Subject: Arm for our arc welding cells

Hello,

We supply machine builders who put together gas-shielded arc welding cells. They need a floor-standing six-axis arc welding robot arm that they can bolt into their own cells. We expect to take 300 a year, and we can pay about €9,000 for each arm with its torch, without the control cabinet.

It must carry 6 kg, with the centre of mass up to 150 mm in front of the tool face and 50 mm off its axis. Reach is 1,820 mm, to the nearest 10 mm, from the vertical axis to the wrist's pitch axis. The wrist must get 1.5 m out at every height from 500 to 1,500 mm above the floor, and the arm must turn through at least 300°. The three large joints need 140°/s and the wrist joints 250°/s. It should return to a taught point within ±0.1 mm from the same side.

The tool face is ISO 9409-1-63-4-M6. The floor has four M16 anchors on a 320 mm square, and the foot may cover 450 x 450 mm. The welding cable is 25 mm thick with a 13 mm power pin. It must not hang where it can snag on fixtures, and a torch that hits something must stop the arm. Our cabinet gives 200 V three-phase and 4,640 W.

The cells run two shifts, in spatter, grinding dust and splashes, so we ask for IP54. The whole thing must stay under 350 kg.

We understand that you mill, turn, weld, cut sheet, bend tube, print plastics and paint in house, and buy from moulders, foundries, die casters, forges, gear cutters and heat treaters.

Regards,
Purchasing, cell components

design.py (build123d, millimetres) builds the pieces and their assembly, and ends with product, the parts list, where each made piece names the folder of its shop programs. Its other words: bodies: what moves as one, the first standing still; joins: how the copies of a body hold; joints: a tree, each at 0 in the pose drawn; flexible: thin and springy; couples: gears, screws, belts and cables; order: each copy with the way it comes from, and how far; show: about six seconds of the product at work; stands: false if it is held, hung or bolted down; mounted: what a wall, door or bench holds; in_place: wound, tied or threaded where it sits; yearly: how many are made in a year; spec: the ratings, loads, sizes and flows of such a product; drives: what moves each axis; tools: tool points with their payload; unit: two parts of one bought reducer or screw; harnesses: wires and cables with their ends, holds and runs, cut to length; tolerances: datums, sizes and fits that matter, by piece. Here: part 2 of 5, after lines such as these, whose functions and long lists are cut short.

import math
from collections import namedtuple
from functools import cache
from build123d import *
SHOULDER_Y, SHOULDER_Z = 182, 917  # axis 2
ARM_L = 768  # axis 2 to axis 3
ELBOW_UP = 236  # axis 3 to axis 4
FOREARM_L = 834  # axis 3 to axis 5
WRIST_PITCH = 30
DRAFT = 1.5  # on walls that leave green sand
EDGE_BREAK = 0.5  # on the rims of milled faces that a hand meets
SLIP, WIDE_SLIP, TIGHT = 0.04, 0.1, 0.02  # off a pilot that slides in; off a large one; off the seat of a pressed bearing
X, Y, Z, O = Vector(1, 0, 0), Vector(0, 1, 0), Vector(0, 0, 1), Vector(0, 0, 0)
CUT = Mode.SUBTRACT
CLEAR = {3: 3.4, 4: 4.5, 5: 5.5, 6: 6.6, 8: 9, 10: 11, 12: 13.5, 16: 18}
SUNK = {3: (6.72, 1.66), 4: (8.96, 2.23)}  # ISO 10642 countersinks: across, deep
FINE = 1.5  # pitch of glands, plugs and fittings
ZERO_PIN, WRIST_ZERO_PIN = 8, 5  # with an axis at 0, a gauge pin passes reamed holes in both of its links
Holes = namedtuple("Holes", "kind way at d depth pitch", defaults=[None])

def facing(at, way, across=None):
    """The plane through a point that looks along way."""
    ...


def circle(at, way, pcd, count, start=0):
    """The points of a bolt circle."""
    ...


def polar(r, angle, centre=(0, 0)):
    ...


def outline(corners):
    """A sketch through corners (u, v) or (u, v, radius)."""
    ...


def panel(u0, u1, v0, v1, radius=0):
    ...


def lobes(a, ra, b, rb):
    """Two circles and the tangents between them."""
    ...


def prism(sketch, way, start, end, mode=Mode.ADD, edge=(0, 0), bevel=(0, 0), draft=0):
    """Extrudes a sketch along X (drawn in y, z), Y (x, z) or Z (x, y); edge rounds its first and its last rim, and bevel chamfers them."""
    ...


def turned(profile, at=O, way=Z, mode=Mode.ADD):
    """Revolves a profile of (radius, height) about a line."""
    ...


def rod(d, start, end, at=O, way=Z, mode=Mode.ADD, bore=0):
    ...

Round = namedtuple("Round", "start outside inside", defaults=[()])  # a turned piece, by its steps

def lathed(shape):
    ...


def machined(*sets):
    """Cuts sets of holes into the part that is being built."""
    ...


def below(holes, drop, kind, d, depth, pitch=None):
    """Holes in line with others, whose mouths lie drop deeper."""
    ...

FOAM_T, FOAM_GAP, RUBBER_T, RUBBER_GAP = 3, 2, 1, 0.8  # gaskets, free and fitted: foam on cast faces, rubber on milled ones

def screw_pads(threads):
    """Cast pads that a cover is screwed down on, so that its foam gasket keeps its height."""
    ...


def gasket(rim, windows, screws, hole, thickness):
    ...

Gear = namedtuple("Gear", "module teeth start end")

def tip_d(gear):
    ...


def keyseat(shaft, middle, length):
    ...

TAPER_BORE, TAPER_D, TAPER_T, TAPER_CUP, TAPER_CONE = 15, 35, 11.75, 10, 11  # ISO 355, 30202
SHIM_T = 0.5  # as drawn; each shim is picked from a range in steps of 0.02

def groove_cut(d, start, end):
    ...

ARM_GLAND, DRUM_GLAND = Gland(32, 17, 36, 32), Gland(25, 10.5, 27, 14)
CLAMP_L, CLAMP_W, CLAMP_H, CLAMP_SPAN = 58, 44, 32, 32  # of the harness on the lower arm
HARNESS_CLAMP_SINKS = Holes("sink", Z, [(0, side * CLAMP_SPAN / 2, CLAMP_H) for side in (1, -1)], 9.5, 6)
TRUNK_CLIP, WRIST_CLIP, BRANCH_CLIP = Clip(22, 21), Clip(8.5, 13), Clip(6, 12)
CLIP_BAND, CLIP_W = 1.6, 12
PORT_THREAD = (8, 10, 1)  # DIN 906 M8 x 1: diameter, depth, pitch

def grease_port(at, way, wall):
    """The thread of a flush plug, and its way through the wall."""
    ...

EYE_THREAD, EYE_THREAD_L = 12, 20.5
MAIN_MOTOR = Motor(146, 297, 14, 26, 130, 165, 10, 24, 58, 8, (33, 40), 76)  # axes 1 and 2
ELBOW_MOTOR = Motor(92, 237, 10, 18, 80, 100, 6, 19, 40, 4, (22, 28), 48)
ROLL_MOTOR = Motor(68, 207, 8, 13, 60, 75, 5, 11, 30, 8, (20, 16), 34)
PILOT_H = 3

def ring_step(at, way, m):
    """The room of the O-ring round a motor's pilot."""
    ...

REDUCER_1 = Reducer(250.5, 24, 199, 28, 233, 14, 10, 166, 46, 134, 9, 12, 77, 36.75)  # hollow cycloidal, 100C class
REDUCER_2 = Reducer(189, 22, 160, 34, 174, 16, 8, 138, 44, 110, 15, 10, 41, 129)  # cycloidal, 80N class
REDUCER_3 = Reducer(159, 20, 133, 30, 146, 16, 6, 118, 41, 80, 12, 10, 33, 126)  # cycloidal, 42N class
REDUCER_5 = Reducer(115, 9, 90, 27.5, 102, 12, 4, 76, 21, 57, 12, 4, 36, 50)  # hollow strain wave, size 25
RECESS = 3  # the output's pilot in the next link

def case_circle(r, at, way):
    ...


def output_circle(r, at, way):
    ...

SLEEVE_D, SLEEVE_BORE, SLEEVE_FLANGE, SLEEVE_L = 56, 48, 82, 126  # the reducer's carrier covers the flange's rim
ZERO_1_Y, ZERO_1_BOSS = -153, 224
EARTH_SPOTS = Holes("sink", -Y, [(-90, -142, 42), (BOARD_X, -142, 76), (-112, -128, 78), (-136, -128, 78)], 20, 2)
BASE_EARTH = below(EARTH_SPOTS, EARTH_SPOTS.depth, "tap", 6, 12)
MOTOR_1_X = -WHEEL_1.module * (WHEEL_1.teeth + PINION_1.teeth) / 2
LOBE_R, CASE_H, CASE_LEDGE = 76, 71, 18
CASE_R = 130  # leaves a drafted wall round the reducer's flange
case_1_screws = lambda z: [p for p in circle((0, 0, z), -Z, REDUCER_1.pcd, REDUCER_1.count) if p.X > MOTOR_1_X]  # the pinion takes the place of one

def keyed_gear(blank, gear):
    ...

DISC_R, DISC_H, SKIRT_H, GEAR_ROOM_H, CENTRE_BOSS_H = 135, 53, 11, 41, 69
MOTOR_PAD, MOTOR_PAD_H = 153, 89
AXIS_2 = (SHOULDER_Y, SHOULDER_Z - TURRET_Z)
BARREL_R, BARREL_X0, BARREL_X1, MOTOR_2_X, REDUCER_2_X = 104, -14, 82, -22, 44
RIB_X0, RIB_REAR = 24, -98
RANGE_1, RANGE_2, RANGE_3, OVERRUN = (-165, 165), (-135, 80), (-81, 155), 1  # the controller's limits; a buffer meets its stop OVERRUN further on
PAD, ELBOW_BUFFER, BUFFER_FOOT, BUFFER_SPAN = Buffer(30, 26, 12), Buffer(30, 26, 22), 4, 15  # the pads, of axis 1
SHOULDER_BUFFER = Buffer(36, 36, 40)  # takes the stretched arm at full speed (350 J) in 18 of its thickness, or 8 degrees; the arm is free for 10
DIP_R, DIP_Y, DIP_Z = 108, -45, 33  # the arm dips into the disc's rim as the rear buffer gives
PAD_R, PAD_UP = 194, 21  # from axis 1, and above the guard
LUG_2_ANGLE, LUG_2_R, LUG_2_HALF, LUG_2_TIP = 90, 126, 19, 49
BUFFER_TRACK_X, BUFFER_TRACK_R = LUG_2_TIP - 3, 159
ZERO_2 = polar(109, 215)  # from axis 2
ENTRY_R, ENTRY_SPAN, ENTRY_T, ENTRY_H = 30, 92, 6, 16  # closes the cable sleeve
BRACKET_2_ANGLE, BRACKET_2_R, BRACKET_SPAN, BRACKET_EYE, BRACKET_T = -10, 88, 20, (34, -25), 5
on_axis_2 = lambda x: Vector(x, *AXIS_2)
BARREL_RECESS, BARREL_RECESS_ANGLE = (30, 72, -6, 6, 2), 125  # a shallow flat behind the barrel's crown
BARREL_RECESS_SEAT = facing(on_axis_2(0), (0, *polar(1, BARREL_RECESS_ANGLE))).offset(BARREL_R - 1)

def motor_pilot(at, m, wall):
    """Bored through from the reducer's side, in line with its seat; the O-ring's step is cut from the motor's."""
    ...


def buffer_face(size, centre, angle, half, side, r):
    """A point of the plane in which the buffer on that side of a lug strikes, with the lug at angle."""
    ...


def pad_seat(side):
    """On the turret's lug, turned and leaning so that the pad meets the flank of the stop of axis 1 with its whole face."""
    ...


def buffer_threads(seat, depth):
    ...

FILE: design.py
def bracket_feet(x, centre, r, angle):
    return [(x, *polar(BRACKET_SPAN / 2, angle + side, polar(r, angle, centre))) for side in (90, -90)]


REDUCER_1_BORE = Holes("seat", -Z, [O], REDUCER_1.body, GEAR_ROOM_H)
CENTRE_BEARING_SEAT = below(REDUCER_1_BORE, GEAR_ROOM_H, "seat", 85 - TIGHT, 10)
SLEEVE_SEAL_SEAT = below(CENTRE_BEARING_SEAT, CENTRE_BEARING_SEAT.depth, "seat", 80, 9)
MOTOR_1_SEAT = Holes("sink", Z, [(MOTOR_1_X, 0, MOTOR_PAD_H)], MAIN_MOTOR.pilot, PILOT_H + 1)
REDUCER_2_POCKET = Holes("seat", X, [on_axis_2(BARREL_X1)], REDUCER_2.flange + 1, BARREL_X1 - REDUCER_2_X)
REDUCER_2_SEAT, MOTOR_2_PILOT = below(REDUCER_2_POCKET, REDUCER_2_POCKET.depth, "seat", REDUCER_2.body, REDUCER_2.depth + 2), motor_pilot(on_axis_2(MOTOR_2_X), MAIN_MOTOR, 16)
EYE_SPOT = Holes("sink", Z, [(0, SHOULDER_Y, AXIS_2[1] + BARREL_R + 2)], 30, 1)
FILLER_1 = Holes("tap through", Z, [(-20, 72, DISC_H)], 12, DISC_H - GEAR_ROOM_H, FINE)
FILLER_2 = Holes("tap through", -X, [on_axis_2(MOTOR_2_X) - Z * 86], 12, 20, FINE)
PORT_2 = grease_port(on_axis_2(2) + Y * BARREL_R, Y, 36)
BRACKET_2_THREADS = Holes("tap", -X, bracket_feet(MOTOR_2_X, AXIS_2, BRACKET_2_R, BRACKET_2_ANGLE), 5, 10)
TURRET_CLIP = Holes("tap", -X, [(TRUNK_CLIP.bore / 2 + CLIP_BAND, -TRUNK_CLIP.reach, 145)], 5, 11)
ENTRY_THREADS = Holes("tap", Z, circle((0, 0, CENTRE_BOSS_H), Z, ENTRY_SPAN, 2, 90), 5, 11.5)
PAD_SEATS = [pad_seat(side) for side in (1, -1)]
PAD_THREADS = [buffer_threads(seat, 7.5) for seat in PAD_SEATS]
TURRET_ZEROS = [Holes("ream through", -Z, [(0, ZERO_1_Y, -21)], ZERO_PIN, 40), Holes("ream", X, [on_axis_2(BARREL_X1 - 1) + Vector(0, *ZERO_2)], ZERO_PIN, 10)]
TURRET_HOLES = [
    REDUCER_1_BORE, CENTRE_BEARING_SEAT, SLEEVE_SEAL_SEAT, below(SLEEVE_SEAL_SEAT, SLEEVE_SEAL_SEAT.depth, "seat", SLEEVE_D + 3, 4), Holes("seat", -Z, [Z * (CENTRE_BOSS_H - 5)], SLEEVE_BORE, 7),
    Holes("tap", -Z, case_1_screws(0), 10, 21),
    MOTOR_1_SEAT, ring_step(MOTOR_1_SEAT.at[0], Z, MAIN_MOTOR), Holes("tap", Z, circle(MOTOR_1_SEAT.at[0], Z, MAIN_MOTOR.pcd, 4, 45), 10, 19),
    EYE_SPOT, below(EYE_SPOT, 1, "tap", EYE_THREAD, EYE_THREAD_L + 3), FILLER_1,
    REDUCER_2_POCKET, REDUCER_2_SEAT, Holes("tap", X, case_circle(REDUCER_2, on_axis_2(REDUCER_2_X), X), 8, 16),
    *MOTOR_2_PILOT, Holes("tap", -X, circle(on_axis_2(MOTOR_2_X), X, MAIN_MOTOR.pcd, 4, 45), 10, 19),
    FILLER_2, BRACKET_2_THREADS, TURRET_CLIP, ENTRY_THREADS, *PAD_THREADS, *TURRET_ZEROS]


def entry_outline():
    with BuildSketch() as sketch:
        for side in (1, -1):
            add(lobes((0, 0), ENTRY_R, (0, side * ENTRY_SPAN / 2), 9))
    return sketch.sketch


def turret_casting(broken=0):
    y2, z2 = AXIS_2
    front = lambda r: buffer_face(SHOULDER_BUFFER, AXIS_2, LUG_2_ANGLE + RANGE_2[0] - OVERRUN, LUG_2_HALF, -1, r)
    rear = lambda r: buffer_face(SHOULDER_BUFFER, AXIS_2, LUG_2_ANGLE + RANGE_2[1] + OVERRUN, LUG_2_HALF, 1, r)
    with BuildSketch() as track:  # its ends are the stops of axis 2
        with Locations(AXIS_2):
            Circle(BUFFER_TRACK_R)
        add(outline([AXIS_2, rear(60), rear(200), (0, 0), front(200), front(60)]), mode=CUT)
    with BuildPart() as rib:
        prism(outline([(RIB_REAR, 30), (RIB_REAR, 135, 50), polar(BARREL_R - 1, 118, AXIS_2), AXIS_2, (y2, 30)]), X, RIB_X0, BARREL_X1 - 1, edge=(4, 6))
        with BuildSketch(Plane.YZ.offset(RIB_X0)) as pocket:
            add(outline([(RIB_REAR + 11, DISC_H), (RIB_REAR + 11, 128, 40), (100, 224), (100, DISC_H)]))
            with Locations(AXIS_2):
                Circle(BUFFER_TRACK_R + 7, mode=CUT)
        extrude(amount=BARREL_X1 - RIB_X0 - 12, mode=CUT)
        rod(18, -60, 0, TURRET_CLIP.at[0], -X)
    with BuildPart() as upright:
        add(rib.part)
        prism(outline([polar(BARREL_R - 1, -46, AXIS_2), (y2 + 5, 22, 10), (y2 - 14, 22, 8), (y2 - 26, 13, 8), (96, 13), (96, z2)]), X, BARREL_X0 + 1, BARREL_X1 - 2, edge=(3, 3))  # raised over the way to the stop pad's screws
        prism(track.sketch, X, BUFFER_TRACK_X, BARREL_X1, CUT)
        prism(outline([front(70), (*front(LUG_2_R + SHOULDER_BUFFER.width / 2 + 1), 2), (y2 + 46, 5, 8), (y2 + 26, 5, 6), (y2 + 8, 22, 6), (y2 - 10, 22), (y2 - 10, 80)]), X, BUFFER_TRACK_X - 4, BARREL_X1)  # carries the forward stop face
        prism(outline([(90, DISC_H), (118, DISC_H), (106, DISC_H + 28, 6), (90, DISC_H + 26)]), X, BARREL_X0, BARREL_X1, CUT)
    with BuildPart() as turret:
        turned([(0, 0), (CASE_R + 1, 0), (CASE_R + 1, -SKIRT_H), (DISC_R, -SKIRT_H), (DISC_R, DISC_H, 7), (47, DISC_H, 4), (43, CENTRE_BOSS_H, 4), (0, CENTRE_BOSS_H)])
        prism(panel(-DISC_R, -50, -DISC_R, DISC_R), Z, -SKIRT_H, 0, CUT)
        with BuildPart(mode=CUT):
            prism(panel(BARREL_X1 + 4, DISC_R + 1, DIP_Y, DISC_R), Z, DIP_Z, DISC_H)
            rod(2 * DIP_R, DIP_Z, DISC_H, mode=CUT)
        prism(entry_outline(), Z, DISC_H, CENTRE_BOSS_H)
        prism(lobes((0, 0), CASE_R - 1, (MOTOR_1_X, 0), LOBE_R - 1), Z, 0, 7, bevel=(broken, 0))
        prism(panel(MOTOR_1_X - MOTOR_PAD / 2, MOTOR_1_X + MOTOR_PAD / 2, -MOTOR_PAD / 2, MOTOR_PAD / 2, 7), Z, 5, MOTOR_PAD_H, edge=(4, 0), bevel=(0, broken))
        prism(panel(-51, 51, -4, 22, 7), Y, -DISC_R - 7, -110, edge=(3, 0))  # zeroing lug
        prism(panel(-41, 41, -165, -142, 8), Z, -21, 19)
        prism(panel(-41, 41, -152, -125), Z, -4, 19)
        prism(outline([(120, 0), (120, 16), (206, 16, 3), (206, -31, 3), (165, -31, 3), (165, -SKIRT_H, 3), (140, -SKIRT_H), (140, 0)]), X, -15, 15)  # meets the stop of axis 1
        prism(panel(-27, 27, -31, -4), Y, PAD_R - PAD.width / 2, 206)
        for seat in PAD_SEATS:
            extrude(seat * panel(-30, PAD.length / 2 + 0.5, -PAD.width, PAD.width), amount=2 * PAD.thick, mode=CUT)
        rod(2 * CASE_R + 2, -SKIRT_H, 0, mode=CUT)
        add(upright.part)
        with BuildPart() as barrel:
            turned([(0, MOTOR_2_X), (BARREL_R - 7, MOTOR_2_X), (BARREL_R - 7, BARREL_X0), (BARREL_R, BARREL_X0, 6), (BARREL_R, BARREL_X1), (0, BARREL_X1)], on_axis_2(0), X)
            if broken:
                chamfer(barrel.edges().sort_by(Axis.X)[0], broken)
        rod(36, -12, 0, EYE_SPOT.at[0])
        prism(lobes(AXIS_2, 17, (y2, FILLER_2.at[0].Z), 17), X, MOTOR_2_X, BARREL_X0 + 6, bevel=(broken, 0))  # boss of the grease plug
        extrude(BARREL_RECESS_SEAT * panel(*BARREL_RECESS), amount=8, mode=CUT)
        turned([(0, 0), (35, 0), (35, DISC_H, 5), (56, DISC_H + 6, 5), (56, MOTOR_PAD_H), (0, MOTOR_PAD_H)], (MOTOR_1_X, 0, 0), mode=CUT)  # the pinion's room
        turned([(0, MOTOR_2_X), (56, MOTOR_2_X), (56, -6), (70, -6, 5), (70, 12), (0, 12)], on_axis_2(0), X, CUT)
        prism(panel(y2 - 9, y2 + 9, z2 - 93, z2, 6), X, -4, 6, CUT)  # grease way
    return turret.part


def make_turret():
    with BuildPart() as turret:
        add(turret_casting(EDGE_BREAK))
        machined(*TURRET_HOLES, *PORT_2)
    return turret.part


def make_cable_entry():
    with BuildPart() as entry:
        prism(entry_outline(), Z, 0, ENTRY_T)
        turned([(0, ENTRY_T), (ENTRY_R - 4, ENTRY_T), (ENTRY_R - 5, ENTRY_H, 3), (0, ENTRY_H)])
        rod(TRUNK_CLIP.bore, 0, ENTRY_H, mode=CUT)
        machined(below(ENTRY_THREADS, CENTRE_BOSS_H - ENTRY_T, "drill through", CLEAR[5], ENTRY_T))
    return entry.part


BRACKET_THREAD = Holes("tap through", Z, [(*BRACKET_EYE, BRACKET_T)], ARM_GLAND.thread, BRACKET_T, FINE)
BRACKET_SLOT = 10  # the cables are laid into the eye from the side, so that no plug has to pass it


def bracket_blank():
    with BuildPart() as blank:
        with BuildSketch():
            add(panel(-8, 12, -18, 18, 3))
            add(lobes((10, 0), 17.5, BRACKET_EYE, 23))
            with Locations((0, -BRACKET_SPAN / 2), (0, BRACKET_SPAN / 2)):
                Circle(CLEAR[5] / 2, mode=CUT)
        extrude(amount=BRACKET_T)
    return blank.part


@cache
def make_harness_bracket():
    with BuildPart() as bracket:
        add(bracket_blank())
        machined(BRACKET_THREAD)
        prism(Pos(*BRACKET_EYE) * panel(0, ARM_GLAND.thread, -BRACKET_SLOT / 2, BRACKET_SLOT / 2), Z, 0, BRACKET_T, CUT)
    return bracket.part


# ---------------------------------------------------------------- lower arm: origin on axis 2
ARM_PARTING, ARM_WALL, ARM_TWIST, HUB_SLOPE = 152, 5.5, 0.24, 0.3  # the outer face rises toward the front by ARM_TWIST
# height, inner face, outer face, rear, front, corner radius
ARM_ROWS = [(0, 88, 190, -91, 62, 14), (55, 89, 206, -111, 55, 15), (110, 99, 227, -122, 49, 16), (186, 116, 241, -119, 48, 16), (263, 125, 249, -107, 48, 16),
            (340, 130, 251, -96, 50, 16), (416, 133, 250, -86, 55, 16), (493, 133, 242, -76, 62, 16), (569, 131, 229, -67, 72, 16), (640, 125, 214, -59, 83, 16),
            (705, 120, 196, -58, 83, 14), (ARM_L, 119, 179, -63, 63, 10)]
Hub = namedtuple("Hub", "z r face outer scoop floor slope reducer")
LOWER_HUB = Hub(0, 96, REDUCER_2_X + REDUCER_2.out_z - RECESS, 199, 80, 108, HUB_SLOPE, REDUCER_2)
REDUCER_3_X = 66
UPPER_HUB = Hub(ARM_L, 68, REDUCER_3_X + REDUCER_3.out_z - RECESS, 186, 56, 127, -HUB_SLOPE, REDUCER_3)
ARM_BOSSES = [(251, -60, 178), (243, -10, 628)]  # anchors of the welding hoses
ARM_BOSS_L, ARM_BOSS_ROOF, ARM_BOSS_CORE_R = 34, 19, 10.5  # each is cored from inside, up to the roof that holds its blind thread
ARM_PADS = [Vector(122, 14, 320), Vector(127, -22, 505)]  # the harness is clamped on the inner face, far enough from the hubs for an open loop at each axis
ARM_PAD_SEATS = [facing(p, -X, ARM_PADS[1] - ARM_PADS[0]) for p in ARM_PADS]
CORE_NECK, CORE_PLUG_AT, CORE_PLUG_T, CORE_PLUG_SQUEEZE = (40, 56, 12), 5, 6, 0.4  # the core's two openings, and their plugs
CORE_NECK_X = ARM_PARTING + 2
ZERO_3_R, ZERO_3_X = 99, 118
Lug = namedtuple("Lug", "hub angle r half tip root buffer")
STOP_LUGS = [Lug(LOWER_HUB, LUG_2_ANGLE, LUG_2_R, LUG_2_HALF, LUG_2_TIP, 112, SHOULDER_BUFFER), Lug(UPPER_HUB, -62, 101, 15, 86, 126, ELBOW_BUFFER)]
HUB_SPOTS = [Holes("sink", X, output_circle(h.reducer, (h.floor + 1, 0, h.z), X), 18, 1) for h in (LOWER_HUB, UPPER_HUB)]
ARM_PAD_THREADS = Holes("tap through", -X, [seat.from_local_coords(p[:2]) for seat in ARM_PAD_SEATS for p in HARNESS_CLAMP_SINKS.at], 5, 15)
ARM_EARTH_SPOT = Holes("sink", -X, [(125, 28, 455)], EARTH_SPOTS.d, EARTH_SPOTS.depth)  # left bare of paint
ARM_ZEROS = [Holes("ream through", -X, [(LOWER_HUB.face + 2, *ZERO_2)], ZERO_PIN, ARM_PARTING - LOWER_HUB.face - 2), Holes("ream", -X, [(ZERO_3_X, 0, ARM_L - ZERO_3_R)], ZERO_PIN, 10)]


def buffer_seat(lug, side):
    """The middle of a drafted flank of a stop lug."""
    out = Vector(0, *polar(1, lug.angle + 90 * side))
    x = lug.tip + lug.buffer.length / 2 + 1
    slope = math.tan(math.radians(DRAFT))
    return facing(Vector(x, *polar(lug.r, lug.angle, (0, lug.hub.z))) + out * (lug.half - (lug.root - x) * slope), out - X * slope, X)


BUFFER_SEATS = [buffer_seat(lug, side) for lug in STOP_LUGS for side in (1, -1)]
BUFFER_THREADS = [buffer_threads(seat, 9.5) for seat in BUFFER_SEATS]
ARM_HOLES = [
    *[Holes("seat", -X, [(h.face, 0, h.z)], h.reducer.out, RECESS) for h in (LOWER_HUB, UPPER_HUB)],
    *[Holes("drill through", -X, output_circle(h.reducer, (h.face + RECESS, 0, h.z), X), CLEAR[10], h.floor - h.face - RECESS + 1) for h in (LOWER_HUB, UPPER_HUB)],
    ARM_PAD_THREADS, ARM_EARTH_SPOT, below(ARM_EARTH_SPOT, ARM_EARTH_SPOT.depth, "tap through", BASE_EARTH.d, 14.5),
    *HUB_SPOTS, *[Holes("tap", X, [p], 8, 12) for p in ARM_BOSSES], *ARM_ZEROS]


def arm_loft(rows, wall=0):
    sections, slope = [], math.tan(math.radians(DRAFT))
    for z, x0, x1, y0, y1, r in rows:
        x0, x1, y0, y1, r = x0 + wall, x1 - wall, y0 + wall, y1 - wall, r - wall
        rear, front = x1 + ARM_TWIST * y0, x1 + ARM_TWIST * y1
        lean = lambda x: abs(x - ARM_PARTING) * slope
        corners = [(x0, y0 + lean(x0), r), (ARM_PARTING, y0), (rear, y0 + lean(rear), r), (front, y1 - lean(front), r), (ARM_PARTING, y1), (x0, y1 - lean(x0), r)]
        sections.append(Pos(0, 0, z) * outline(corners).face())
    loft(sections)


def arm_skin(broken=0):
    slope = math.tan(math.radians(DRAFT))
    with BuildPart() as skin:
        arm_loft(ARM_ROWS)
        for h in (LOWER_HUB, UPPER_HUB):
            with BuildPart() as hub:
                turned([(0, h.face), (h.r - (ARM_PARTING - h.face) * slope, h.face), (h.r, ARM_PARTING), (h.r - 100 * slope, ARM_PARTING + 100), (0, ARM_PARTING + 100)], (0, 0, h.z), X)
                if broken:
                    chamfer(hub.edges().sort_by(Axis.X)[0], broken)
                split(bisect_by=facing((h.outer, 0, h.z), (1, -ARM_TWIST, -h.slope)), keep=Keep.BOTTOM)
            turned([(0, h.floor + 1), (h.scoop - 1, h.floor + 1, 5), (h.scoop + 4, h.floor + 140), (0, h.floor + 140)], (0, 0, h.z), X, CUT)
        for p in ARM_BOSSES:
            turned([(0, -ARM_BOSS_L), (18.5, -ARM_BOSS_L), (17, 0, 2), (0, 0)], p, X)
        for seat in ARM_PAD_SEATS:
            extrude(seat * panel(-14, 14, -CLAMP_W / 2, CLAMP_W / 2, 5), amount=11, dir=X, taper=-5)
        turned([(0, -12), (10, -12), (9, 0), (0, 0)], ARM_EARTH_SPOT.at[0], -X)
        turned([(0, -8), (11, -8), (10, 0), (0, 0)], ARM_ZEROS[1].at[0], -X)
        prism(lobes(ZERO_2, 11, [0.87 * v for v in ZERO_2], 12), X, ARM_PARTING, LOWER_HUB.face + 2, draft=DRAFT)
        for lug in STOP_LUGS:
            seat = Pos(0, lug.hub.z) * Rot(0, 0, lug.angle) * panel(lug.r - lug.buffer.width / 2 - 1, lug.r + lug.buffer.width / 2 + 2, -lug.half, lug.half, 3)
            prism(seat, X, lug.root, lug.tip, draft=DRAFT)
    return skin.part


def core_neck(over):
    width, depth, radius = CORE_NECK
    return panel(-(width + over) / 2, (width + over) / 2, -(depth + over) / 2, (depth + over) / 2, radius + over / 2)


@cache
def make_core_plug():
    with BuildPart() as plug:
        prism(core_neck(CORE_PLUG_SQUEEZE), Z, 0, CORE_PLUG_T)
    return plug.part


def arm_room():
    with BuildPart() as room:
        arm_loft(ARM_ROWS, ARM_WALL)
        for lug in STOP_LUGS:  # a block ties each stop lug to its hub
            prism(Pos(0, lug.hub.z) * Rot(0, 0, lug.angle) * panel(lug.hub.scoop, lug.r + lug.buffer.width / 2 + 4, -lug.half - 2, lug.half + 2, 4), X, lug.tip, lug.root + 12, CUT)
        for h, way in ((LOWER_HUB, 1), (UPPER_HUB, -1)):
            prism(panel(0, 260, -150, 150), Z, h.z, h.z + way * (h.scoop + 16), CUT)
            prism(Pos(CORE_NECK_X, 0) * core_neck(0), Z, h.z + way * 41, h.z + way * (h.r + 10))  # the core's neck, into the scoop
        rod(22, -18, 0, ARM_ZEROS[1].at[0], -X, CUT)
        for p in ARM_BOSSES:
            turned([(0, -ARM_BOSS_L - 10), (ARM_BOSS_CORE_R + 3, -ARM_BOSS_L - 10), (ARM_BOSS_CORE_R, -ARM_BOSS_ROOF, 4), (0, -ARM_BOSS_ROOF)], p, X)
    return room.part


def make_lower_arm():
    with BuildPart() as arm:
        add(arm_skin(EDGE_BREAK))
        add(arm_room(), mode=CUT)
        machined(*ARM_HOLES, *BUFFER_THREADS)
    return arm.part


@cache
def make_buffer(size):
    sinks = Holes("sink", Z, [(u * BUFFER_SPAN / 2, 0, size.thick) for u in (-1, 1)], 10, size.thick - BUFFER_FOOT)
    with BuildPart() as buffer:
        prism(panel(-size.length / 2, size.length / 2, -size.width / 2, size.width / 2, 3), Z, 0, size.thick, edge=(0, 2))
        machined(sinks, below(sinks, sinks.depth, "drill through", CLEAR[5], BUFFER_FOOT))
    return buffer.part


# ---------------------------------------------------------------- elbow: origin on axis 3
ELBOW_R, MOTOR_3_HUB_R, MOTOR_3_X, ELBOW_X1, ELBOW_STOP_X, FIN_X0, FIN_X1 = 85, 68, 10, 101, 115, 60, 84
ELBOW_SLANT_X = 52  # the foot of the hub's slanted face, which closes the lowest threads of reducer 3
DECK_Z0, DECK_Z1 = 84, 105
DRUM_R, DRUM_REAR, DRUM_SEAM, DRUM_FRONT, DRUM_WALL = 130, -2, 10, 56, 6
BULKHEAD_Y, BULKHEAD_PILOT, LEDGE_Y, BEARING_4_Y, NOSE_Y, NOSE_R = 66, 176, 140, 150, 172, 93
BEARING_4 = (80, 165, 22)  # crossed roller bearing
BEARING_4_INNER_PCD, BEARING_4_OUTER_PCD, BEARING_4_SCREWS = 97, 148, 10
HYPOID_4_X, HYPOID_4_Y, HYPOID_4_RATIO, UPRIGHT_R = -36, 108, 30, 47
GEAR_BOX_Z0, GEAR_BOX_Z1 = 52, 95
# The hypoid pinion runs in two taper roller bearings, face to face, whose cups are a push fit. An end screw clamps cones, gear and
# spacer to its collar. The upper shim sets the mesh, the lower one 0.04 of preload, and the ring gear's the backlash
WHEEL_4_Z, WHEEL_4_L, UPPER_BEARING_TOP = 80, 22, 151
LOWER_BEARING_Z = WHEEL_4_Z - TAPER_T
SHIM_4_BORE = 28  # passes the pinion's head, so that the shim is changed with the bearings in place
NOSE_SEAL = (110, 135, 8)
ZERO_4_X, ZERO_4_LUG = -91, 7
WHEEL_4, PINION_4 = Gear(1, 46, 1.5, 11.5), Gear(1, 24, 29, 40)
MOTOR_4_ANGLE = 39
HYPOID_4_AT = (HYPOID_4_X, HYPOID_4_Y)
MOTOR_4_AT = polar(WHEEL_4.module * (WHEEL_4.teeth + PINION_4.teeth) / 2, MOTOR_4_ANGLE, HYPOID_4_AT)
GEAR_BOX_SCREWS = [polar(38, angle, HYPOID_4_AT) for angle in (115, 180, 240, 310)]
GEAR_BOX_DOWELS = [polar(38, angle, HYPOID_4_AT) for angle in (80, 275)]
BRACKET_3_ANGLE, BRACKET_3_R = 180, 60  # its screws straddle the grease port
CONDUIT_BORE, CONDUIT_D, CENTRE_RING_D = 55, 58, 126
on_axis_4 = lambda y: Vector(0, y, ELBOW_UP)
drum_screws = lambda centre, way: circle(centre, way, 2 * DRUM_R - 18, 6)
bulkhead_screws = lambda centre, way: circle(centre, way, BULKHEAD_PILOT + 12, 6, 30)

REDUCER_3_POCKET = Holes("seat", X, [(ELBOW_X1, 0, 0)], REDUCER_3.flange + 1, ELBOW_X1 - REDUCER_3_X)
REDUCER_3_SEAT, MOTOR_3_PILOT = below(REDUCER_3_POCKET, REDUCER_3_POCKET.depth, "seat", REDUCER_3.body, REDUCER_3.depth + 2), motor_pilot(X * MOTOR_3_X, ELBOW_MOTOR, 24)
BRACKET_3_THREADS = Holes("tap", -X, bracket_feet(MOTOR_3_X, (0, 0), BRACKET_3_R, BRACKET_3_ANGLE), 5, 10)
FEEDER_PADS, FEEDER_PAD_H = [((-41, 92), (-86, 92)), ((-102, 70), (-102, 28))], 3
FEEDER_THREADS = Holes("tap through", X, [(FIN_X1, y, z) for y, z in (FEEDER_PADS[0][1], *FEEDER_PADS[1])], 6, FIN_X1 - FIN_X0 + FEEDER_PAD_H)
FEEDER_BLIND_THREAD = Holes("tap", -X, [(FIN_X0 - FEEDER_PAD_H, -56, FEEDER_PADS[0][0][1])], 6, 15)
BEARING_4_SEAT = Holes("seat", Y, [on_axis_4(NOSE_Y)], BEARING_4[1] + 2 * SLIP, BEARING_4[2])
LEDGE_THREADS = Holes("tap through", Y, circle(on_axis_4(BEARING_4_Y), -Y, BEARING_4_OUTER_PCD, BEARING_4_SCREWS, 7), 5, BEARING_4_Y - LEDGE_Y + 1)
ELBOW_ZEROS = [Holes("ream through", X, [(FIN_X1 - 0.5, 0, -ZERO_3_R)], ZERO_PIN, 14.5), Holes("ream", Y, [on_axis_4(NOSE_Y) + X * ZERO_4_X], WRIST_ZERO_PIN, 8)]
BULKHEAD_THREADS = Holes("tap", -Y, bulkhead_screws(on_axis_4(BULKHEAD_Y), -Y), 4, 10)
DRUM_THREADS = Holes("tap", -Y, drum_screws(on_axis_4(DRUM_SEAM), -Y), 4, 10)
HYPOID_4_BORE = Holes("seat", -Z, [(*HYPOID_4_AT, GEAR_BOX_Z1)], TAPER_D, UPPER_BEARING_TOP + SHIM_T - GEAR_BOX_Z1)
DRUM_GLAND_SPOT = Holes("sink", -Z, [(-12, 33, DECK_Z0)], 33, 1)
PORTS_3 = [grease_port(Vector(20, *polar(MOTOR_3_HUB_R, angle)), Vector(0, *polar(1, angle)), 35) for angle in (180, -65)]
CONE_PORT_SEAT = Plane(Pos(on_axis_4(112)) * Rot(0, 60, 0) * Pos(0, 0, 101.5) * Rot(-12, 0, 0))
CONE_PORT = [Holes("tap through", CONE_PORT_SEAT.z_dir, [CONE_PORT_SEAT.origin], *PORT_THREAD)]
ELBOW_PORTS = [*PORTS_3[0], *PORTS_3[1], *CONE_PORT]
ELBOW_DOWELS = Holes("ream", -Z, [(*p, GEAR_BOX_Z1) for p in GEAR_BOX_DOWELS], 5, 7)
ELBOW_HOLES = [
    REDUCER_3_POCKET, REDUCER_3_SEAT, Holes("tap", X, case_circle(REDUCER_3, (REDUCER_3_X, 0, 0), X), 6, 12), FEEDER_THREADS,
    *MOTOR_3_PILOT, Holes("tap", -X, circle((MOTOR_3_X, 0, 0), X, ELBOW_MOTOR.pcd, 4, 45), 6, 13), BRACKET_3_THREADS,
    BEARING_4_SEAT, below(BEARING_4_SEAT, BEARING_4[2], "seat", NOSE_SEAL[1], 12), LEDGE_THREADS, *ELBOW_ZEROS,
    Holes("seat", -Y, [on_axis_4(BULKHEAD_Y - 3)], 202, 3), Holes("seat", -Y, [on_axis_4(BULKHEAD_Y)], BULKHEAD_PILOT, 10), BULKHEAD_THREADS, DRUM_THREADS,
    HYPOID_4_BORE, below(HYPOID_4_BORE, HYPOID_4_BORE.depth, "sink", 29, 22), Holes("tap", -Z, [(*p, GEAR_BOX_Z1) for p in GEAR_BOX_SCREWS], 5, 12), ELBOW_DOWELS,
    DRUM_GLAND_SPOT, below(DRUM_GLAND_SPOT, 1, "tap", DRUM_GLAND.thread, 9, FINE), below(DRUM_GLAND_SPOT, 1, "drill through", DRUM_GLAND.thread - FINE, 30)]


def drum_outline(height, inset=0):
    """The drum with its heel over the hub of axis 3."""
    with BuildSketch() as sketch:
        with BuildLine(Pos(0, height)):
            r = DRUM_R - inset
            ThreePointArc((r, 0), (-r, 0), (0, -r))
            FilletPolyline((0, -r), (80, -r), (88, 8 - r), (r - 11, 8 - r), (r, 0), radius=8)
        make_face()
    return sketch.sketch


def stop_3_outline():
    """The stop of axis 3: each end lies parallel to the buffer that meets it."""
    lug = STOP_LUGS[1]
    face = lambda k, side, r: buffer_face(lug.buffer, (0, 0), lug.angle - RANGE_3[k] + side * OVERRUN, lug.half, side, r)
    with BuildSketch() as sketch:
        add(outline([face(0, 1, 60), (*face(0, 1, lug.r + 12), 2), (50, DECK_Z1 - 0.5, 30), (-48, DECK_Z1 - 0.5, 4), (*face(1, -1, lug.r + 10), 2), face(1, -1, 60)]))
        Circle(ELBOW_R - 4, mode=CUT)
    return sketch.sketch


def elbow_casting(broken=0):
    with BuildPart() as elbow:
        rod(2 * ELBOW_R, MOTOR_3_X + 3, ELBOW_X1, way=X)
        split(bisect_by=facing((ELBOW_SLANT_X, 0, -ELBOW_R), (4, 0, 1)), keep=Keep.TOP)
        turned([(0, MOTOR_3_X), (MOTOR_3_HUB_R, MOTOR_3_X), (MOTOR_3_HUB_R, 26), (74, 28), (74, REDUCER_3_X), (0, REDUCER_3_X)], way=X)
        if broken:
            chamfer(elbow.edges().sort_by(Axis.X)[0], broken)
        prism(outline([(20, DECK_Z1), (-100, DECK_Z1, 14), (-118, 84, 14), (-118, -14, 50), (-76, -58, 40), (-30, -76), (20, 0)]), X, FIN_X0, FIN_X1, edge=(4, 4))  # fin for a wire feeder
        prism(outline([(-33, -42, 8), (FIN_X0 + 6, -42), (FIN_X0 + 6, 54), (-33, 54, 4)]), Z, DECK_Z0, DECK_Z1 - 3)
        prism(panel(16, FIN_X0 + 6, -40, 52), Z, 60, DECK_Z0)
        prism(outline([(58, -58), (98, 0, 60), (112, 150), (60, 175), (DRUM_SEAM + 4, 140), (DRUM_SEAM + 4, 0)]), X, FIN_X0 + 2, FIN_X1 - 1, edge=(4, 4))  # web up to the cone
        prism(lobes((0, -80), 15, (0, -ZERO_3_R), 14), X, 69, FIN_X1 - 0.5)  # zeroing eye
        for a, b in FEEDER_PADS:
            prism(lobes(a, 8, b, 8), X, FIN_X0 - FEEDER_PAD_H, FIN_X0 + 4)
        rod(ELBOW_MOTOR.pilot - 10, MOTOR_3_X, REDUCER_3_X, way=X, mode=CUT)  # room of the input gear
        prism(stop_3_outline(), X, FIN_X1 - 6, ELBOW_STOP_X)
        prism(panel(0, 85, DRUM_REAR - 1.5, DRUM_SEAM), Z, DECK_Z1, ELBOW_UP, CUT)
        prism(drum_outline(ELBOW_UP), Y, DRUM_SEAM, DRUM_FRONT)
        prism(panel(-30, FIN_X1 - 2, DRUM_SEAM + 1, 53), Z, DECK_Z0 + 5, DECK_Z1 + 10)
        turned([(0, DRUM_FRONT), (DRUM_R - 0.6, DRUM_FRONT), (108, 82, 40), (NOSE_R, 151, 60), (NOSE_R, NOSE_Y), (0, NOSE_Y)], on_axis_4(0), Y)
        rod(2 * UPRIGHT_R, GEAR_BOX_Z1, ELBOW_UP - 30, (*HYPOID_4_AT, 0))
        with BuildPart(mode=CUT):  # the cable drum and the gear room
            r = DRUM_R - DRUM_WALL
            turned([(0, DRUM_SEAM), (r, DRUM_SEAM), (r, DRUM_FRONT - 4, 5), (r - 9, BULKHEAD_Y - 3, 5), (84, BULKHEAD_Y - 3), (84, 80), (97, 90, 8), (87, LEDGE_Y - 1, 4), (64, LEDGE_Y - 1), (64, NOSE_Y), (0, NOSE_Y)], on_axis_4(0), Y)
            for p in DRUM_THREADS.at:
                rod(14, 0, DRUM_FRONT, p, Y, CUT)
            rod(50, GEAR_BOX_Z1, UPPER_BEARING_TOP + 6, (*HYPOID_4_AT, 0), mode=CUT)
        prism(outline([(-100, 84), (-108, 84), (ZERO_4_X - ZERO_4_LUG, NOSE_Y - 20, 40), (ZERO_4_X - ZERO_4_LUG, NOSE_Y), (-88, NOSE_Y)]), Z, ELBOW_UP - 10, ELBOW_UP + 10)  # side rib, with the zeroing hole of axis 4
    return elbow.part

def make_elbow_housing():
    with BuildPart() as elbow:  # heat-treated to T6 before it is milled
        add(elbow_casting(EDGE_BREAK))
        machined(*ELBOW_HOLES, *ELBOW_PORTS, FEEDER_BLIND_THREAD)
    return elbow.part


GEAR_BOX_R, GEAR_BOX_MOTOR_R = 52, 48
GEAR_BOX_SINKS = Holes("sink", -Z, [(*p, GEAR_BOX_Z0) for p in GEAR_BOX_SCREWS], 10, 8)
WHEEL_4_ROOM = Holes("seat", Z, [(*HYPOID_4_AT, GEAR_BOX_Z1)], 54, GEAR_BOX_Z1 - WHEEL_4_Z)
LOWER_CUP_SEAT = below(WHEEL_4_ROOM, WHEEL_4_ROOM.depth, "seat", TAPER_D, TAPER_T + SHIM_T)
HOSE_PAD_Z, HOSE_PAD_X, HOSE_PAD_Y = GEAR_BOX_Z0 + 16, HYPOID_4_X - GEAR_BOX_R - 7, HYPOID_4_Y - GEAR_BOX_R - 4
HOSE_PAD_THREADS = [Holes("tap", -X, [(HOSE_PAD_X, HYPOID_4_Y + v, HOSE_PAD_Z) for v in (-22, 24)], 5, 8), Holes("tap", -Y, [(HYPOID_4_X + u, HOSE_PAD_Y, HOSE_PAD_Z) for u in (-35, 12)], 5, 8)]
GEAR_BOX_PORT = grease_port(Vector(*polar(GEAR_BOX_R, 148, HYPOID_4_AT), GEAR_BOX_Z1 - 9), Vector(*polar(1, 148)), 27)
CASE_4_DOWELS, MOTOR_4_SEAT = Holes("ream", Z, ELBOW_DOWELS.at, 5.02, 7), Holes("sink", -Z, [(*MOTOR_4_AT, GEAR_BOX_Z0)], ROLL_MOTOR.pilot, PILOT_H + 0.3)
GEAR_BOX_HOLES = [
    WHEEL_4_ROOM, LOWER_CUP_SEAT, below(LOWER_CUP_SEAT, LOWER_CUP_SEAT.depth, "sink", 24, 1.8), *HOSE_PAD_THREADS,
    CASE_4_DOWELS, MOTOR_4_SEAT, ring_step((*MOTOR_4_AT, GEAR_BOX_Z0), -Z, ROLL_MOTOR),
    Holes("sink", -Z, [(*MOTOR_4_AT, GEAR_BOX_Z0 + PILOT_H + 0.3)], 29, PINION_4.end + 0.2 - PILOT_H),
    Holes("tap", -Z, circle((*MOTOR_4_AT, GEAR_BOX_Z0), Z, ROLL_MOTOR.pcd, 4, 45), 5, 9.5),
    GEAR_BOX_SINKS, below(GEAR_BOX_SINKS, 8, "drill through", CLEAR[5], GEAR_BOX_Z1 - GEAR_BOX_Z0 - 8)]


def gear_box_outline():
    return lobes(HYPOID_4_AT, GEAR_BOX_R, MOTOR_4_AT, GEAR_BOX_MOTOR_R)


def gear_box_casting(broken=0):
    with BuildPart() as box:
        prism(gear_box_outline(), Z, GEAR_BOX_Z0, GEAR_BOX_Z1, bevel=(broken, broken))
        side, rear = [h.at for h in HOSE_PAD_THREADS]
        prism(lobes(side[0][1:], 11, side[1][1:], 11), X, HOSE_PAD_X, HYPOID_4_X, edge=(3, 0))  # pads for hose clamps
        prism(lobes(rear[0][::2], 11, rear[1][::2], 11), Y, HOSE_PAD_Y, HYPOID_4_Y, edge=(3, 0))
    return box.part


def make_axis_4_gear_case():
    with BuildPart() as box:
        add(gear_box_casting(EDGE_BREAK))
        machined(*GEAR_BOX_HOLES, *GEAR_BOX_PORT)
    return box.part


WHEEL_4_BLANK = Round(0, [(22, WHEEL_4.start), (tip_d(WHEEL_4), WHEEL_4.end), (28, WHEEL_4_L)], [(TAPER_BORE, WHEEL_4_L)])
PINION_4_BLANK = Round(ROLL_MOTOR.collar, [(21, PINION_4.start), (tip_d(PINION_4), PINION_4.end)], [(ROLL_MOTOR.shaft, PINION_4.end)])
PINION_4_SET = Holes("tap through", Y, [(0, 10.5, 12.5)], 4, 6)
SPACER_4_L = UPPER_BEARING_TOP - TAPER_T - WHEEL_4_Z - WHEEL_4_L
SPACER_4 = Round(0, [(22, SPACER_4_L)], [(TAPER_BORE + 0.2, SPACER_4_L)])
WHEEL_4_KEY = (TAPER_BORE, TAPER_T + WHEEL_4_L / 2, 16)
CONE_FRONT = TAPER_T - TAPER_CONE
Hypoid = namedtuple("Hypoid", "foot shaft shoulder collar start head end washer")  # a pinion shaft, from the back of the first piece on it
HYPOID_4_SHAFT = Hypoid(CONE_FRONT + 1, TAPER_BORE, UPPER_BEARING_TOP - LOWER_BEARING_Z - CONE_FRONT, 20, 110, 26, 128, 20)
END_SCREW, END_WASHER_T = 5, 2.5
end_thread = lambda h: Holes("tap through", -Z, [(0, 0, h.foot)], END_SCREW, 2.5 * END_SCREW)


def make_axis_4_gear():
    return keyed_gear(WHEEL_4_BLANK, WHEEL_4)


def make_axis_4_pinion():
    with BuildPart() as pinion:
        add(keyed_gear(PINION_4_BLANK, PINION_4))
        machined(PINION_4_SET)
    return pinion.part


def make_axis_4_spacer():
    with BuildPart() as spacer:
        lathed(SPACER_4)
    return spacer.part


def make_hypoid_pinion(h, key):
    with BuildPart() as pinion:
        lathed(Round(h.foot, [(h.shaft, h.shoulder), (h.collar, h.start), (h.head, h.end)]))
        for k in range(1, 4):  # its spiral teeth
            gap = h.start + k * (h.end - h.start) / 4
            rod(h.head + 1, gap - 0.8, gap + 0.8, mode=CUT, bore=h.head - 4)
        keyseat(*key)
        machined(end_thread(h))
    return pinion.part


def make_end_washer(h):
    sunk = 1.12 * END_SCREW
    with BuildPart() as washer:
        turned([(sunk - END_WASHER_T, 0), (h.washer / 2, 0), (h.washer / 2, END_WASHER_T), (sunk, END_WASHER_T)])
    return washer.part


def gear_shim(bore, d, holes):
    with BuildPart() as shim:
        with BuildSketch():
            Circle(d / 2)
            Circle(bore / 2 + 0.3, mode=CUT)
            with Locations(*[(p.X, p.Y) for p in holes.at]):
                Circle(holes.d / 2 + 0.2, mode=CUT)
        extrude(amount=SHIM_T)
    return shim.part


def make_hypoid_ring(bore, d, teeth_bore, face, web, back, teeth, holes):
    with BuildPart() as ring:  # its spiral teeth
        lathed(Round(face, [(d, back)], [(teeth_bore, web), (bore, back)]))
        with BuildSketch(Plane.XY.offset(face)):
            with PolarLocations((d + teeth_bore) / 4, teeth):
                Rectangle(0.75 * (d - teeth_bore), d / teeth, rotation=25)
        extrude(amount=2.2, mode=CUT)
        machined(holes)
    return ring.part


def make_roller_ring(bore, d, width, *holes):
    with BuildPart() as ring:
        lathed(Round(0, [(d, width)], [(bore, width)]))
        machined(*holes)
    return ring.part


# Round pieces on axis 4 are drawn with z along the forearm, from axis 3.
RING_4_WEB = LEDGE_Y - 10
inner_4_holes = lambda z, depth: Holes("drill through", Z, circle((0, 0, z), Z, BEARING_4_INNER_PCD, BEARING_4_SCREWS), CLEAR[5], depth)
OUTER_4_SINKS = Holes("sink", Z, circle((0, 0, BEARING_4[2]), -Z, BEARING_4_OUTER_PCD, BEARING_4_SCREWS, 7), 9.5, 5.4)
OUTER_4_HOLES = [OUTER_4_SINKS, below(OUTER_4_SINKS, 0, "drill through", CLEAR[5], BEARING_4[2])]
SHAFT_4_D, SHAFT_4_BORE = 85, 76
COLLAR_D, COLLAR_BORE, COLLAR_Y, COLLAR_T, COLLAR_HOLE_R, COLLAR_SLIT, COLLAR_SQUEEZE = 80, 56.8, 110, 8, 34, 4, 0.3  # grips the harness deep between conduit sleeve and hollow shaft, where it hardly bends
HOLLOW_SHAFT = Round(DRUM_FRONT, [(SHAFT_4_D - SLIP, LEDGE_Y), (NOSE_SEAL[0], BEARING_4_Y), (BEARING_4[0] - SLIP, BEARING_4_Y + 8)], [(COLLAR_D, COLLAR_Y + COLLAR_T), (SHAFT_4_BORE, BEARING_4_Y + 8)])
HOLLOW_SHAFT_HOLES = inner_4_holes(BEARING_4_Y, 10)
BULKHEAD = Round(BULKHEAD_Y - 8, [(200, BULKHEAD_Y), (BULKHEAD_PILOT - WIDE_SLIP, BULKHEAD_Y + 9)], [(100, BULKHEAD_Y + 1), (90, BULKHEAD_Y + 3), (140, BULKHEAD_Y + 9)])
BULKHEAD_GROOVE = (BULKHEAD_PILOT - 4, BULKHEAD_Y + 2.8, BULKHEAD_Y + 6.2)
BULKHEAD_HOLES = Holes("drill through", -Z, bulkhead_screws((0, 0, BULKHEAD.start), Z), CLEAR[4], 8)
DRUM_CLIP_ANGLE, COLLAR_ANGLE = 180, -30  # where the wrist cables' loop starts and ends, from +x over the top
BULKHEAD_CLIP = Holes("tap", -Z, [(*polar(78, -DRUM_CLIP_ANGLE), BULKHEAD.start)], 5, 10)
CONDUIT_START, CONDUIT_END = DRUM_REAR + 7, 254
CONDUIT_SLEEVE = Round(CONDUIT_START, [(CONDUIT_D, CONDUIT_END)], [(CONDUIT_BORE, CONDUIT_END)])
CENTRE_RING = Round(DRUM_REAR - 1, [(96, DRUM_REAR), (106, DRUM_REAR + 1), (CENTRE_RING_D - 0.6, DRUM_REAR + 6), (69.8, DRUM_SEAM + 4)], [(CONDUIT_BORE, DRUM_REAR + 5), (CONDUIT_D + 0.5, DRUM_SEAM + 4)])
ring_screws = lambda z: circle((0, 0, z), Z, 115.5, 4)
CENTRE_RING_SINKS = Holes("countersink", -Z, ring_screws(DRUM_REAR + 1), *SUNK[3])
CENTRE_RING_HOLES = [below(CENTRE_RING_SINKS, 0, "drill through", CLEAR[3], 5), CENTRE_RING_SINKS]
DRUM_COVER_SINKS = Holes("countersink", -Z, drum_screws((0, 0, DRUM_REAR), Z), *SUNK[4])
RING_RECESS = Holes("seat", -Z, [(0, 0, DRUM_REAR)], CENTRE_RING_D, 6)
DRUM_COVER_HOLES = [RING_RECESS, below(RING_RECESS, 6, "seat", 70, 6.5), Holes("tap through", -Z, ring_screws(DRUM_REAR + 6), 3, 6),
                    below(DRUM_COVER_SINKS, 0, "drill through", CLEAR[4], DRUM_SEAM - DRUM_REAR), DRUM_COVER_SINKS]


def make_hollow_shaft():
    with BuildPart() as shaft:
        lathed(HOLLOW_SHAFT)
        machined(HOLLOW_SHAFT_HOLES)
    return shaft.part


def make_axis_4_gear_shim():
    return gear_shim(SHAFT_4_D, NOSE_SEAL[0], HOLLOW_SHAFT_HOLES)


def make_seal_bulkhead():
    with BuildPart() as plate:
        lathed(BULKHEAD)
        groove_cut(*BULKHEAD_GROOVE)
        machined(BULKHEAD_HOLES, BULKHEAD_CLIP)
    return plate.part


def make_conduit_sleeve():
    with BuildPart() as sleeve:
        lathed(CONDUIT_SLEEVE)
    return sleeve.part


def make_harness_collar():
    with BuildPart() as collar:
        with BuildSketch():
            Circle((COLLAR_D + COLLAR_SQUEEZE) / 2)
            Circle(COLLAR_BORE / 2, mode=CUT)
            with Locations((0, -COLLAR_HOLE_R)):
                Circle(WRIST_CLIP.bore / 2, mode=CUT)
                Rectangle(COLLAR_SLIT, 10, align=(Align.CENTER, Align.MAX), mode=CUT)  # the harness is pressed in through the slit
        extrude(amount=COLLAR_T)
    return collar.part


def make_centre_ring():
    with BuildPart() as ring:  # a gap seal round the conduit sleeve
        lathed(CENTRE_RING)
        machined(*CENTRE_RING_HOLES)
    return ring.part


def drum_cover_casting():
    with BuildPart() as cover:
        prism(Rot(180, 0, 0) * drum_outline(0), Z, DRUM_SEAM, DRUM_REAR, draft=2)
        turned([(67, DRUM_SEAM), (69, DRUM_REAR + 5, 3), (DRUM_R - 18, DRUM_REAR + 5, 3), (DRUM_R - 16, DRUM_SEAM)], mode=CUT)
    return cover.part


def make_drum_cover():
    with BuildPart() as cover:
        add(drum_cover_casting())
        machined(*DRUM_COVER_HOLES)
    return cover.part


# ---------------------------------------------------------------- forearm: origin on axis 4, above axis 3
ROOT_R, ROOT_WALL_Y, SCOOP_Y, SCOOP_END = 75, 192, 268, 393
BEAM_X0, BEAM_X1, BEAM_Z0, BEAM_Z1, BEAM_Y0, BEAM_Y1, BEAM_WALL, LIP = 31, 152, -63, 82, 185, 646, 5.5, 8
CRANK_Y, BRIDGE_Y, CHEEK_R, CHEEK_X = 696, 731, 73, 110
WEB_X, WEB_T, REDUCER_5_X, SIDE_COVER_X, SHEET_T = 66, 6, 96.5, 166, 3
BELT_PITCH, BELT_W, PULLEY_TEETH, WHEEL_5_TEETH, BELT_5_TEETH, BELT_6_TEETH = 5, 9, 24, 36, 134, 172  # HTD 5M
BELT_5_X, BELT_6_X = 54.5, 41.5
pitch_radius = lambda teeth: teeth * BELT_PITCH / (2 * math.pi)


def belt_span(teeth, large, small):
    """The distance between two pulleys that a belt of so many teeth asks."""
    free, step = (teeth - (large + small) / 2) * BELT_PITCH, pitch_radius(large) - pitch_radius(small)
    return (free + math.sqrt(free * free - 8 * step * step)) / 4


MOTOR_5_Y = FOREARM_L - belt_span(BELT_5_TEETH, WHEEL_5_TEETH, PULLEY_TEETH)
MOTOR_6_Y = FOREARM_L - belt_span(BELT_6_TEETH, PULLEY_TEETH, PULLEY_TEETH)
MOTOR_PLATE_T, MOTOR_PLATE_SLOTS = 4, [(u, v) for u in (-40, 40) for v in (-28, 28)]
BELT_COVER_SCREWS = [(y, z) for y in (410, 520, 630) for z in (-45, 64)]
CHEEK_COVER_SCREWS = [(BRIDGE_Y + 9, -45), (BRIDGE_Y + 9, 64), *[polar(CHEEK_R - 9, angle, (FOREARM_L, 0)) for angle in (-100, -35, 35, 100)]]
SIDE_COVER_SCREWS = [(y, z) for y in (200, 344, 488, 632) for z in (BEAM_Z0 + 8, BEAM_Z1 - 8)]
BELT_COVER, BELT_WINDOW = (SCOOP_END + 4, BEAM_Y1, BEAM_Z0 + 11, BEAM_Z1 - 11, 4), (SCOOP_END + 14, BEAM_Y1 - 12, -38, 57, 8)
MOTOR_COVER, MOTOR_WINDOW = (BEAM_Y0, BEAM_Y1, BEAM_Z0, BEAM_Z1, 7), (BEAM_Y0 + 12, BEAM_Y1 - 14, BEAM_Z0 + 14, BEAM_Z1 - 14, 10)
CHEEK_WINDOW, MOTOR_COVER_X = ((BRIDGE_Y + 62, 0), 44, (FOREARM_L, 0), CHEEK_R - 16), BEAM_X1 + RUBBER_GAP
SADDLE_Y, SADDLE_T = 316, 10
COVER_THREADS = Holes("tap", -X, [(BEAM_X0 - FOAM_GAP, y, z) for y, z in BELT_COVER_SCREWS + CHEEK_COVER_SCREWS], 4, 11.6)
SIDE_THREADS = Holes("tap", X, [(BEAM_X1, y, z) for y, z in SIDE_COVER_SCREWS], 4, 9)
WEB_THREADS = Holes("tap through", -X, [(WEB_X, y + u, v) for y in (MOTOR_5_Y, MOTOR_6_Y) for u, v in MOTOR_PLATE_SLOTS], 4, WEB_T)
SADDLE_HOLES = Holes("drill through", X, [(BEAM_X0 + LIP, SADDLE_Y, z) for z in (-6, 14)], CLEAR[4], LIP)
FOREARM_CLIPS = Holes("tap", X, [*[(BEAM_X0 + 22, y, 40) for y in (280, 340)], (WEB_X + 21, 470, 46)], 5, 11)
ZERO_5_R, ZERO_5_ANGLE = 66, 118  # on the wrist
FOREARM_ZEROS = [Holes("ream through", -Y, [(ZERO_4_X, NOSE_Y + 1.5, 0)], WRIST_ZERO_PIN, 20), Holes("ream", X, [(CHEEK_X, *polar(ZERO_5_R, ZERO_5_ANGLE - WRIST_PITCH, (FOREARM_L, 0)))], WRIST_ZERO_PIN, 8)]
REDUCER_5_POCKET = Holes("seat", X, [(CHEEK_X, FOREARM_L, 0)], REDUCER_5.flange + 1, CHEEK_X - REDUCER_5_X)
REDUCER_5_SEAT = below(REDUCER_5_POCKET, REDUCER_5_POCKET.depth, "seat", REDUCER_5.body, 21)
FOREARM_HOLES = [
    COVER_THREADS, WEB_THREADS, SIDE_THREADS, REDUCER_5_POCKET, REDUCER_5_SEAT,
    Holes("tap", X, case_circle(REDUCER_5, (REDUCER_5_X, FOREARM_L, 0), X), 4, 9), SADDLE_HOLES, FOREARM_CLIPS,
    Holes("seat", -Y, [(0, NOSE_Y - 5, 0)], SHAFT_4_BORE, ROOT_WALL_Y - NOSE_Y + 6), Holes("seat", -Y, [(0, CONDUIT_END - 16, 0)], CONDUIT_D + 0.2, 16),
    Holes("tap", -Y, circle((0, NOSE_Y, 0), Y, BEARING_4_INNER_PCD, BEARING_4_SCREWS), 5, 14.5), *FOREARM_ZEROS]


def cheek_outline(rear, inset):
    """The beam from the side, with its round end about axis 5."""
    r, top, bottom = CHEEK_R - inset, BEAM_Z1 - inset, BEAM_Z0 + inset
    upper, lower = polar(r, 85, (FOREARM_L, 0)), polar(r, -95.5, (FOREARM_L, 0))
    with BuildSketch() as sketch:
        with BuildLine():
            ThreePointArc(lower, (FOREARM_L + r, 0), upper)
            Polyline(upper, *[(BRIDGE_Y, top)] * (rear < BRIDGE_Y), (rear, top), (rear, bottom), *[(BRIDGE_Y, bottom)] * (rear < BRIDGE_Y), lower)
        make_face()
    return sketch.sketch


def crank_cut(inset):
    prism(outline([(BEAM_X1 - inset, BEAM_Y1 - inset / 2), (CHEEK_X - inset, CRANK_Y - inset / 2, 20), (CHEEK_X - inset, 920), (170, 920), (170, BEAM_Y1 - inset / 2)]), Z, -90, 90, CUT)


def forearm_room():
    z0, z1 = BEAM_Z0 + BEAM_WALL, BEAM_Z1 - BEAM_WALL
    with BuildPart() as room:
        prism(panel(BEAM_X0 + LIP, BEAM_X1 - 13, z0, z1, 7), Y, ROOT_WALL_Y, FOREARM_L - CHEEK_R + 8)
        crank_cut(BEAM_WALL + 1)
        prism(outline([(BRIDGE_Y, z1), (FOREARM_L, z1 - 12), (FOREARM_L, z1)]), X, 0, BEAM_X1, CUT)
        rod(2 * ROOT_R - 14, ROOT_WALL_Y, CONDUIT_END - 5, way=Y)
        rod(CONDUIT_D + 14, CONDUIT_END - 16, CONDUIT_END, way=Y, mode=CUT)
        prism(panel(SCOOP_END + 12, FOREARM_L, -90, 90), X, WEB_X, WEB_X + WEB_T, CUT)
        for y in (MOTOR_5_Y, MOTOR_6_Y):
            prism(panel(y - 34, y + 34, -32, 32, 4), X, WEB_X, WEB_X + WEB_T)
        for p in FOREARM_CLIPS.at:
            rod(16, -20, 0, p, X, CUT)
        prism(panel(*MOTOR_WINDOW), X, BEAM_X1 - 15, BEAM_X1)
        prism(panel(*BELT_WINDOW), X, BEAM_X0, BEAM_X0 + LIP)
        prism(panel(BEAM_Y1 - 20, BRIDGE_Y + 40, -27, 27), X, BEAM_X0 + 4.5, BEAM_X0 + LIP)  # the belt's way under the bridge
        prism(lobes(*CHEEK_WINDOW), X, BEAM_X0, WEB_X)
        rod(2 * CHEEK_R - 34, BEAM_X0, WEB_X + 11, (0, FOREARM_L, 0), X)
    return room.part


def forearm_casting():
    with BuildPart() as root:
        turned([(0, NOSE_Y - 5), (BEARING_4[0] / 2 - SLIP / 2, NOSE_Y - 5), (BEARING_4[0] / 2 - SLIP / 2, NOSE_Y), (56, NOSE_Y), (56, NOSE_Y + 1.5), (80, NOSE_Y + 1.5), (80, BEAM_Y0 - 2, 2),
                (ROOT_R, BEAM_Y0 - 2), (ROOT_R, SCOOP_Y + 60), (ROOT_R - 7, SCOOP_END), (ROOT_R - 14, SCOOP_END), (ROOT_R - 8, SCOOP_Y + 60), (ROOT_R - 8, CONDUIT_END + 4, 6), (0, CONDUIT_END + 4)], way=Y)
        prism(outline([(-80, SCOOP_Y - 1), (-48, SCOOP_Y + 6, 60), (8, SCOOP_Y + 58, 90), (BEAM_X0 + 1, SCOOP_END + 1), (-80, SCOOP_END + 1)]), Z, -90, 90, CUT)
    with BuildPart() as forearm:
        prism(cheek_outline(CRANK_Y, 0), X, BEAM_X0, BEAM_X1, edge=(2, 0))
        prism(outline([(BEAM_X0, BEAM_Z0, 11), (BEAM_X1, BEAM_Z0), (BEAM_X1, BEAM_Z1), (BEAM_X0, BEAM_Z1, 11)]), Y, BEAM_Y0, CRANK_Y)
        crank_cut(0)
        add(root.part)
        prism(lobes((-62, 0), 24, (ZERO_4_X, 0), ZERO_4_LUG), Y, NOSE_Y + 1.5, NOSE_Y + 21.5)  # zeroing lug
        add(forearm_room(), mode=CUT)
        rod(CONDUIT_BORE - 1, NOSE_Y - 5, CONDUIT_END + 5, way=Y, mode=CUT)
        prism(panel(CRANK_Y + 2, CRANK_Y + 14, -36, 52, 5), X, BEAM_X0, BEAM_X0 + 1.2, CUT)  # strap groove across the bridge
        for y0, y1 in ((SCOOP_Y, SADDLE_Y - SADDLE_T / 2 - 1), (SADDLE_Y + SADDLE_T / 2 + 1, SCOOP_END)):
            prism(panel(y0, y1, -10, 10, 3), X, BEAM_X0, BEAM_X0 + 1.5, CUT)  # track of the welding conduit
        screw_pads(COVER_THREADS)
    return forearm.part


def make_forearm():
    with BuildPart() as forearm:
        add(forearm_casting())
        machined(*FOREARM_HOLES)
    return forearm.part


SIDE_COVER_SINKS = Holes("sink", X, [(SIDE_COVER_X, y, z) for y, z in SIDE_COVER_SCREWS], 8, 5)
SIDE_COVER_HOLES = [SIDE_COVER_SINKS, below(SIDE_COVER_SINKS, 5, "drill through", CLEAR[4], SIDE_COVER_X - MOTOR_COVER_X - 5)]


def side_cover_casting():
    with BuildPart() as cover:
        prism(panel(*MOTOR_COVER), X, MOTOR_COVER_X, SIDE_COVER_X, edge=(0, 3), draft=2)
        prism(panel(BEAM_Y0 + 10, BEAM_Y1 - 10, BEAM_Z0 + 15, BEAM_Z1 - 15, 10), X, MOTOR_COVER_X, SIDE_COVER_X - 4.5, CUT, edge=(0, 3), draft=3)
    return cover.part


def make_motor_cover():
    with BuildPart() as cover:
        add(side_cover_casting())
        machined(*SIDE_COVER_HOLES)
    return cover.part


def make_belt_cover():
    with BuildPart() as cover:
        with BuildSketch():
            add(panel(*BELT_COVER))
            with Locations(*BELT_COVER_SCREWS):
                Circle(CLEAR[4] / 2, mode=CUT)
        extrude(amount=SHEET_T)
    return cover.part


PIVOT_CAP_D, PIVOT_HOLE = 76, 70
PROBE_Y, PROBE_CAP_D, PROBE_HOLE = 761, 13, 10  # the belt tension meter is held in through this hole


def make_cheek_cover():
    with BuildPart() as cover:
        with BuildSketch():
            add(cheek_outline(BRIDGE_Y, 2))
            with Locations(*CHEEK_COVER_SCREWS):
                Circle(CLEAR[4] / 2, mode=CUT)
            with Locations((FOREARM_L, 0)):
                Circle(PIVOT_HOLE / 2, mode=CUT)
            with Locations((PROBE_Y, 0)):
                Circle(PROBE_HOLE / 2, mode=CUT)
        extrude(amount=SHEET_T)
    return cover.part


def make_motor_cover_gasket():
    return gasket(panel(*MOTOR_COVER), [panel(*MOTOR_WINDOW)], SIDE_COVER_SCREWS, CLEAR[4] + 0.5, RUBBER_T)


def make_belt_cover_gasket():
    return gasket(panel(*BELT_COVER), [panel(*BELT_WINDOW)], BELT_COVER_SCREWS, 2 * COVER_THREADS.d, FOAM_T)
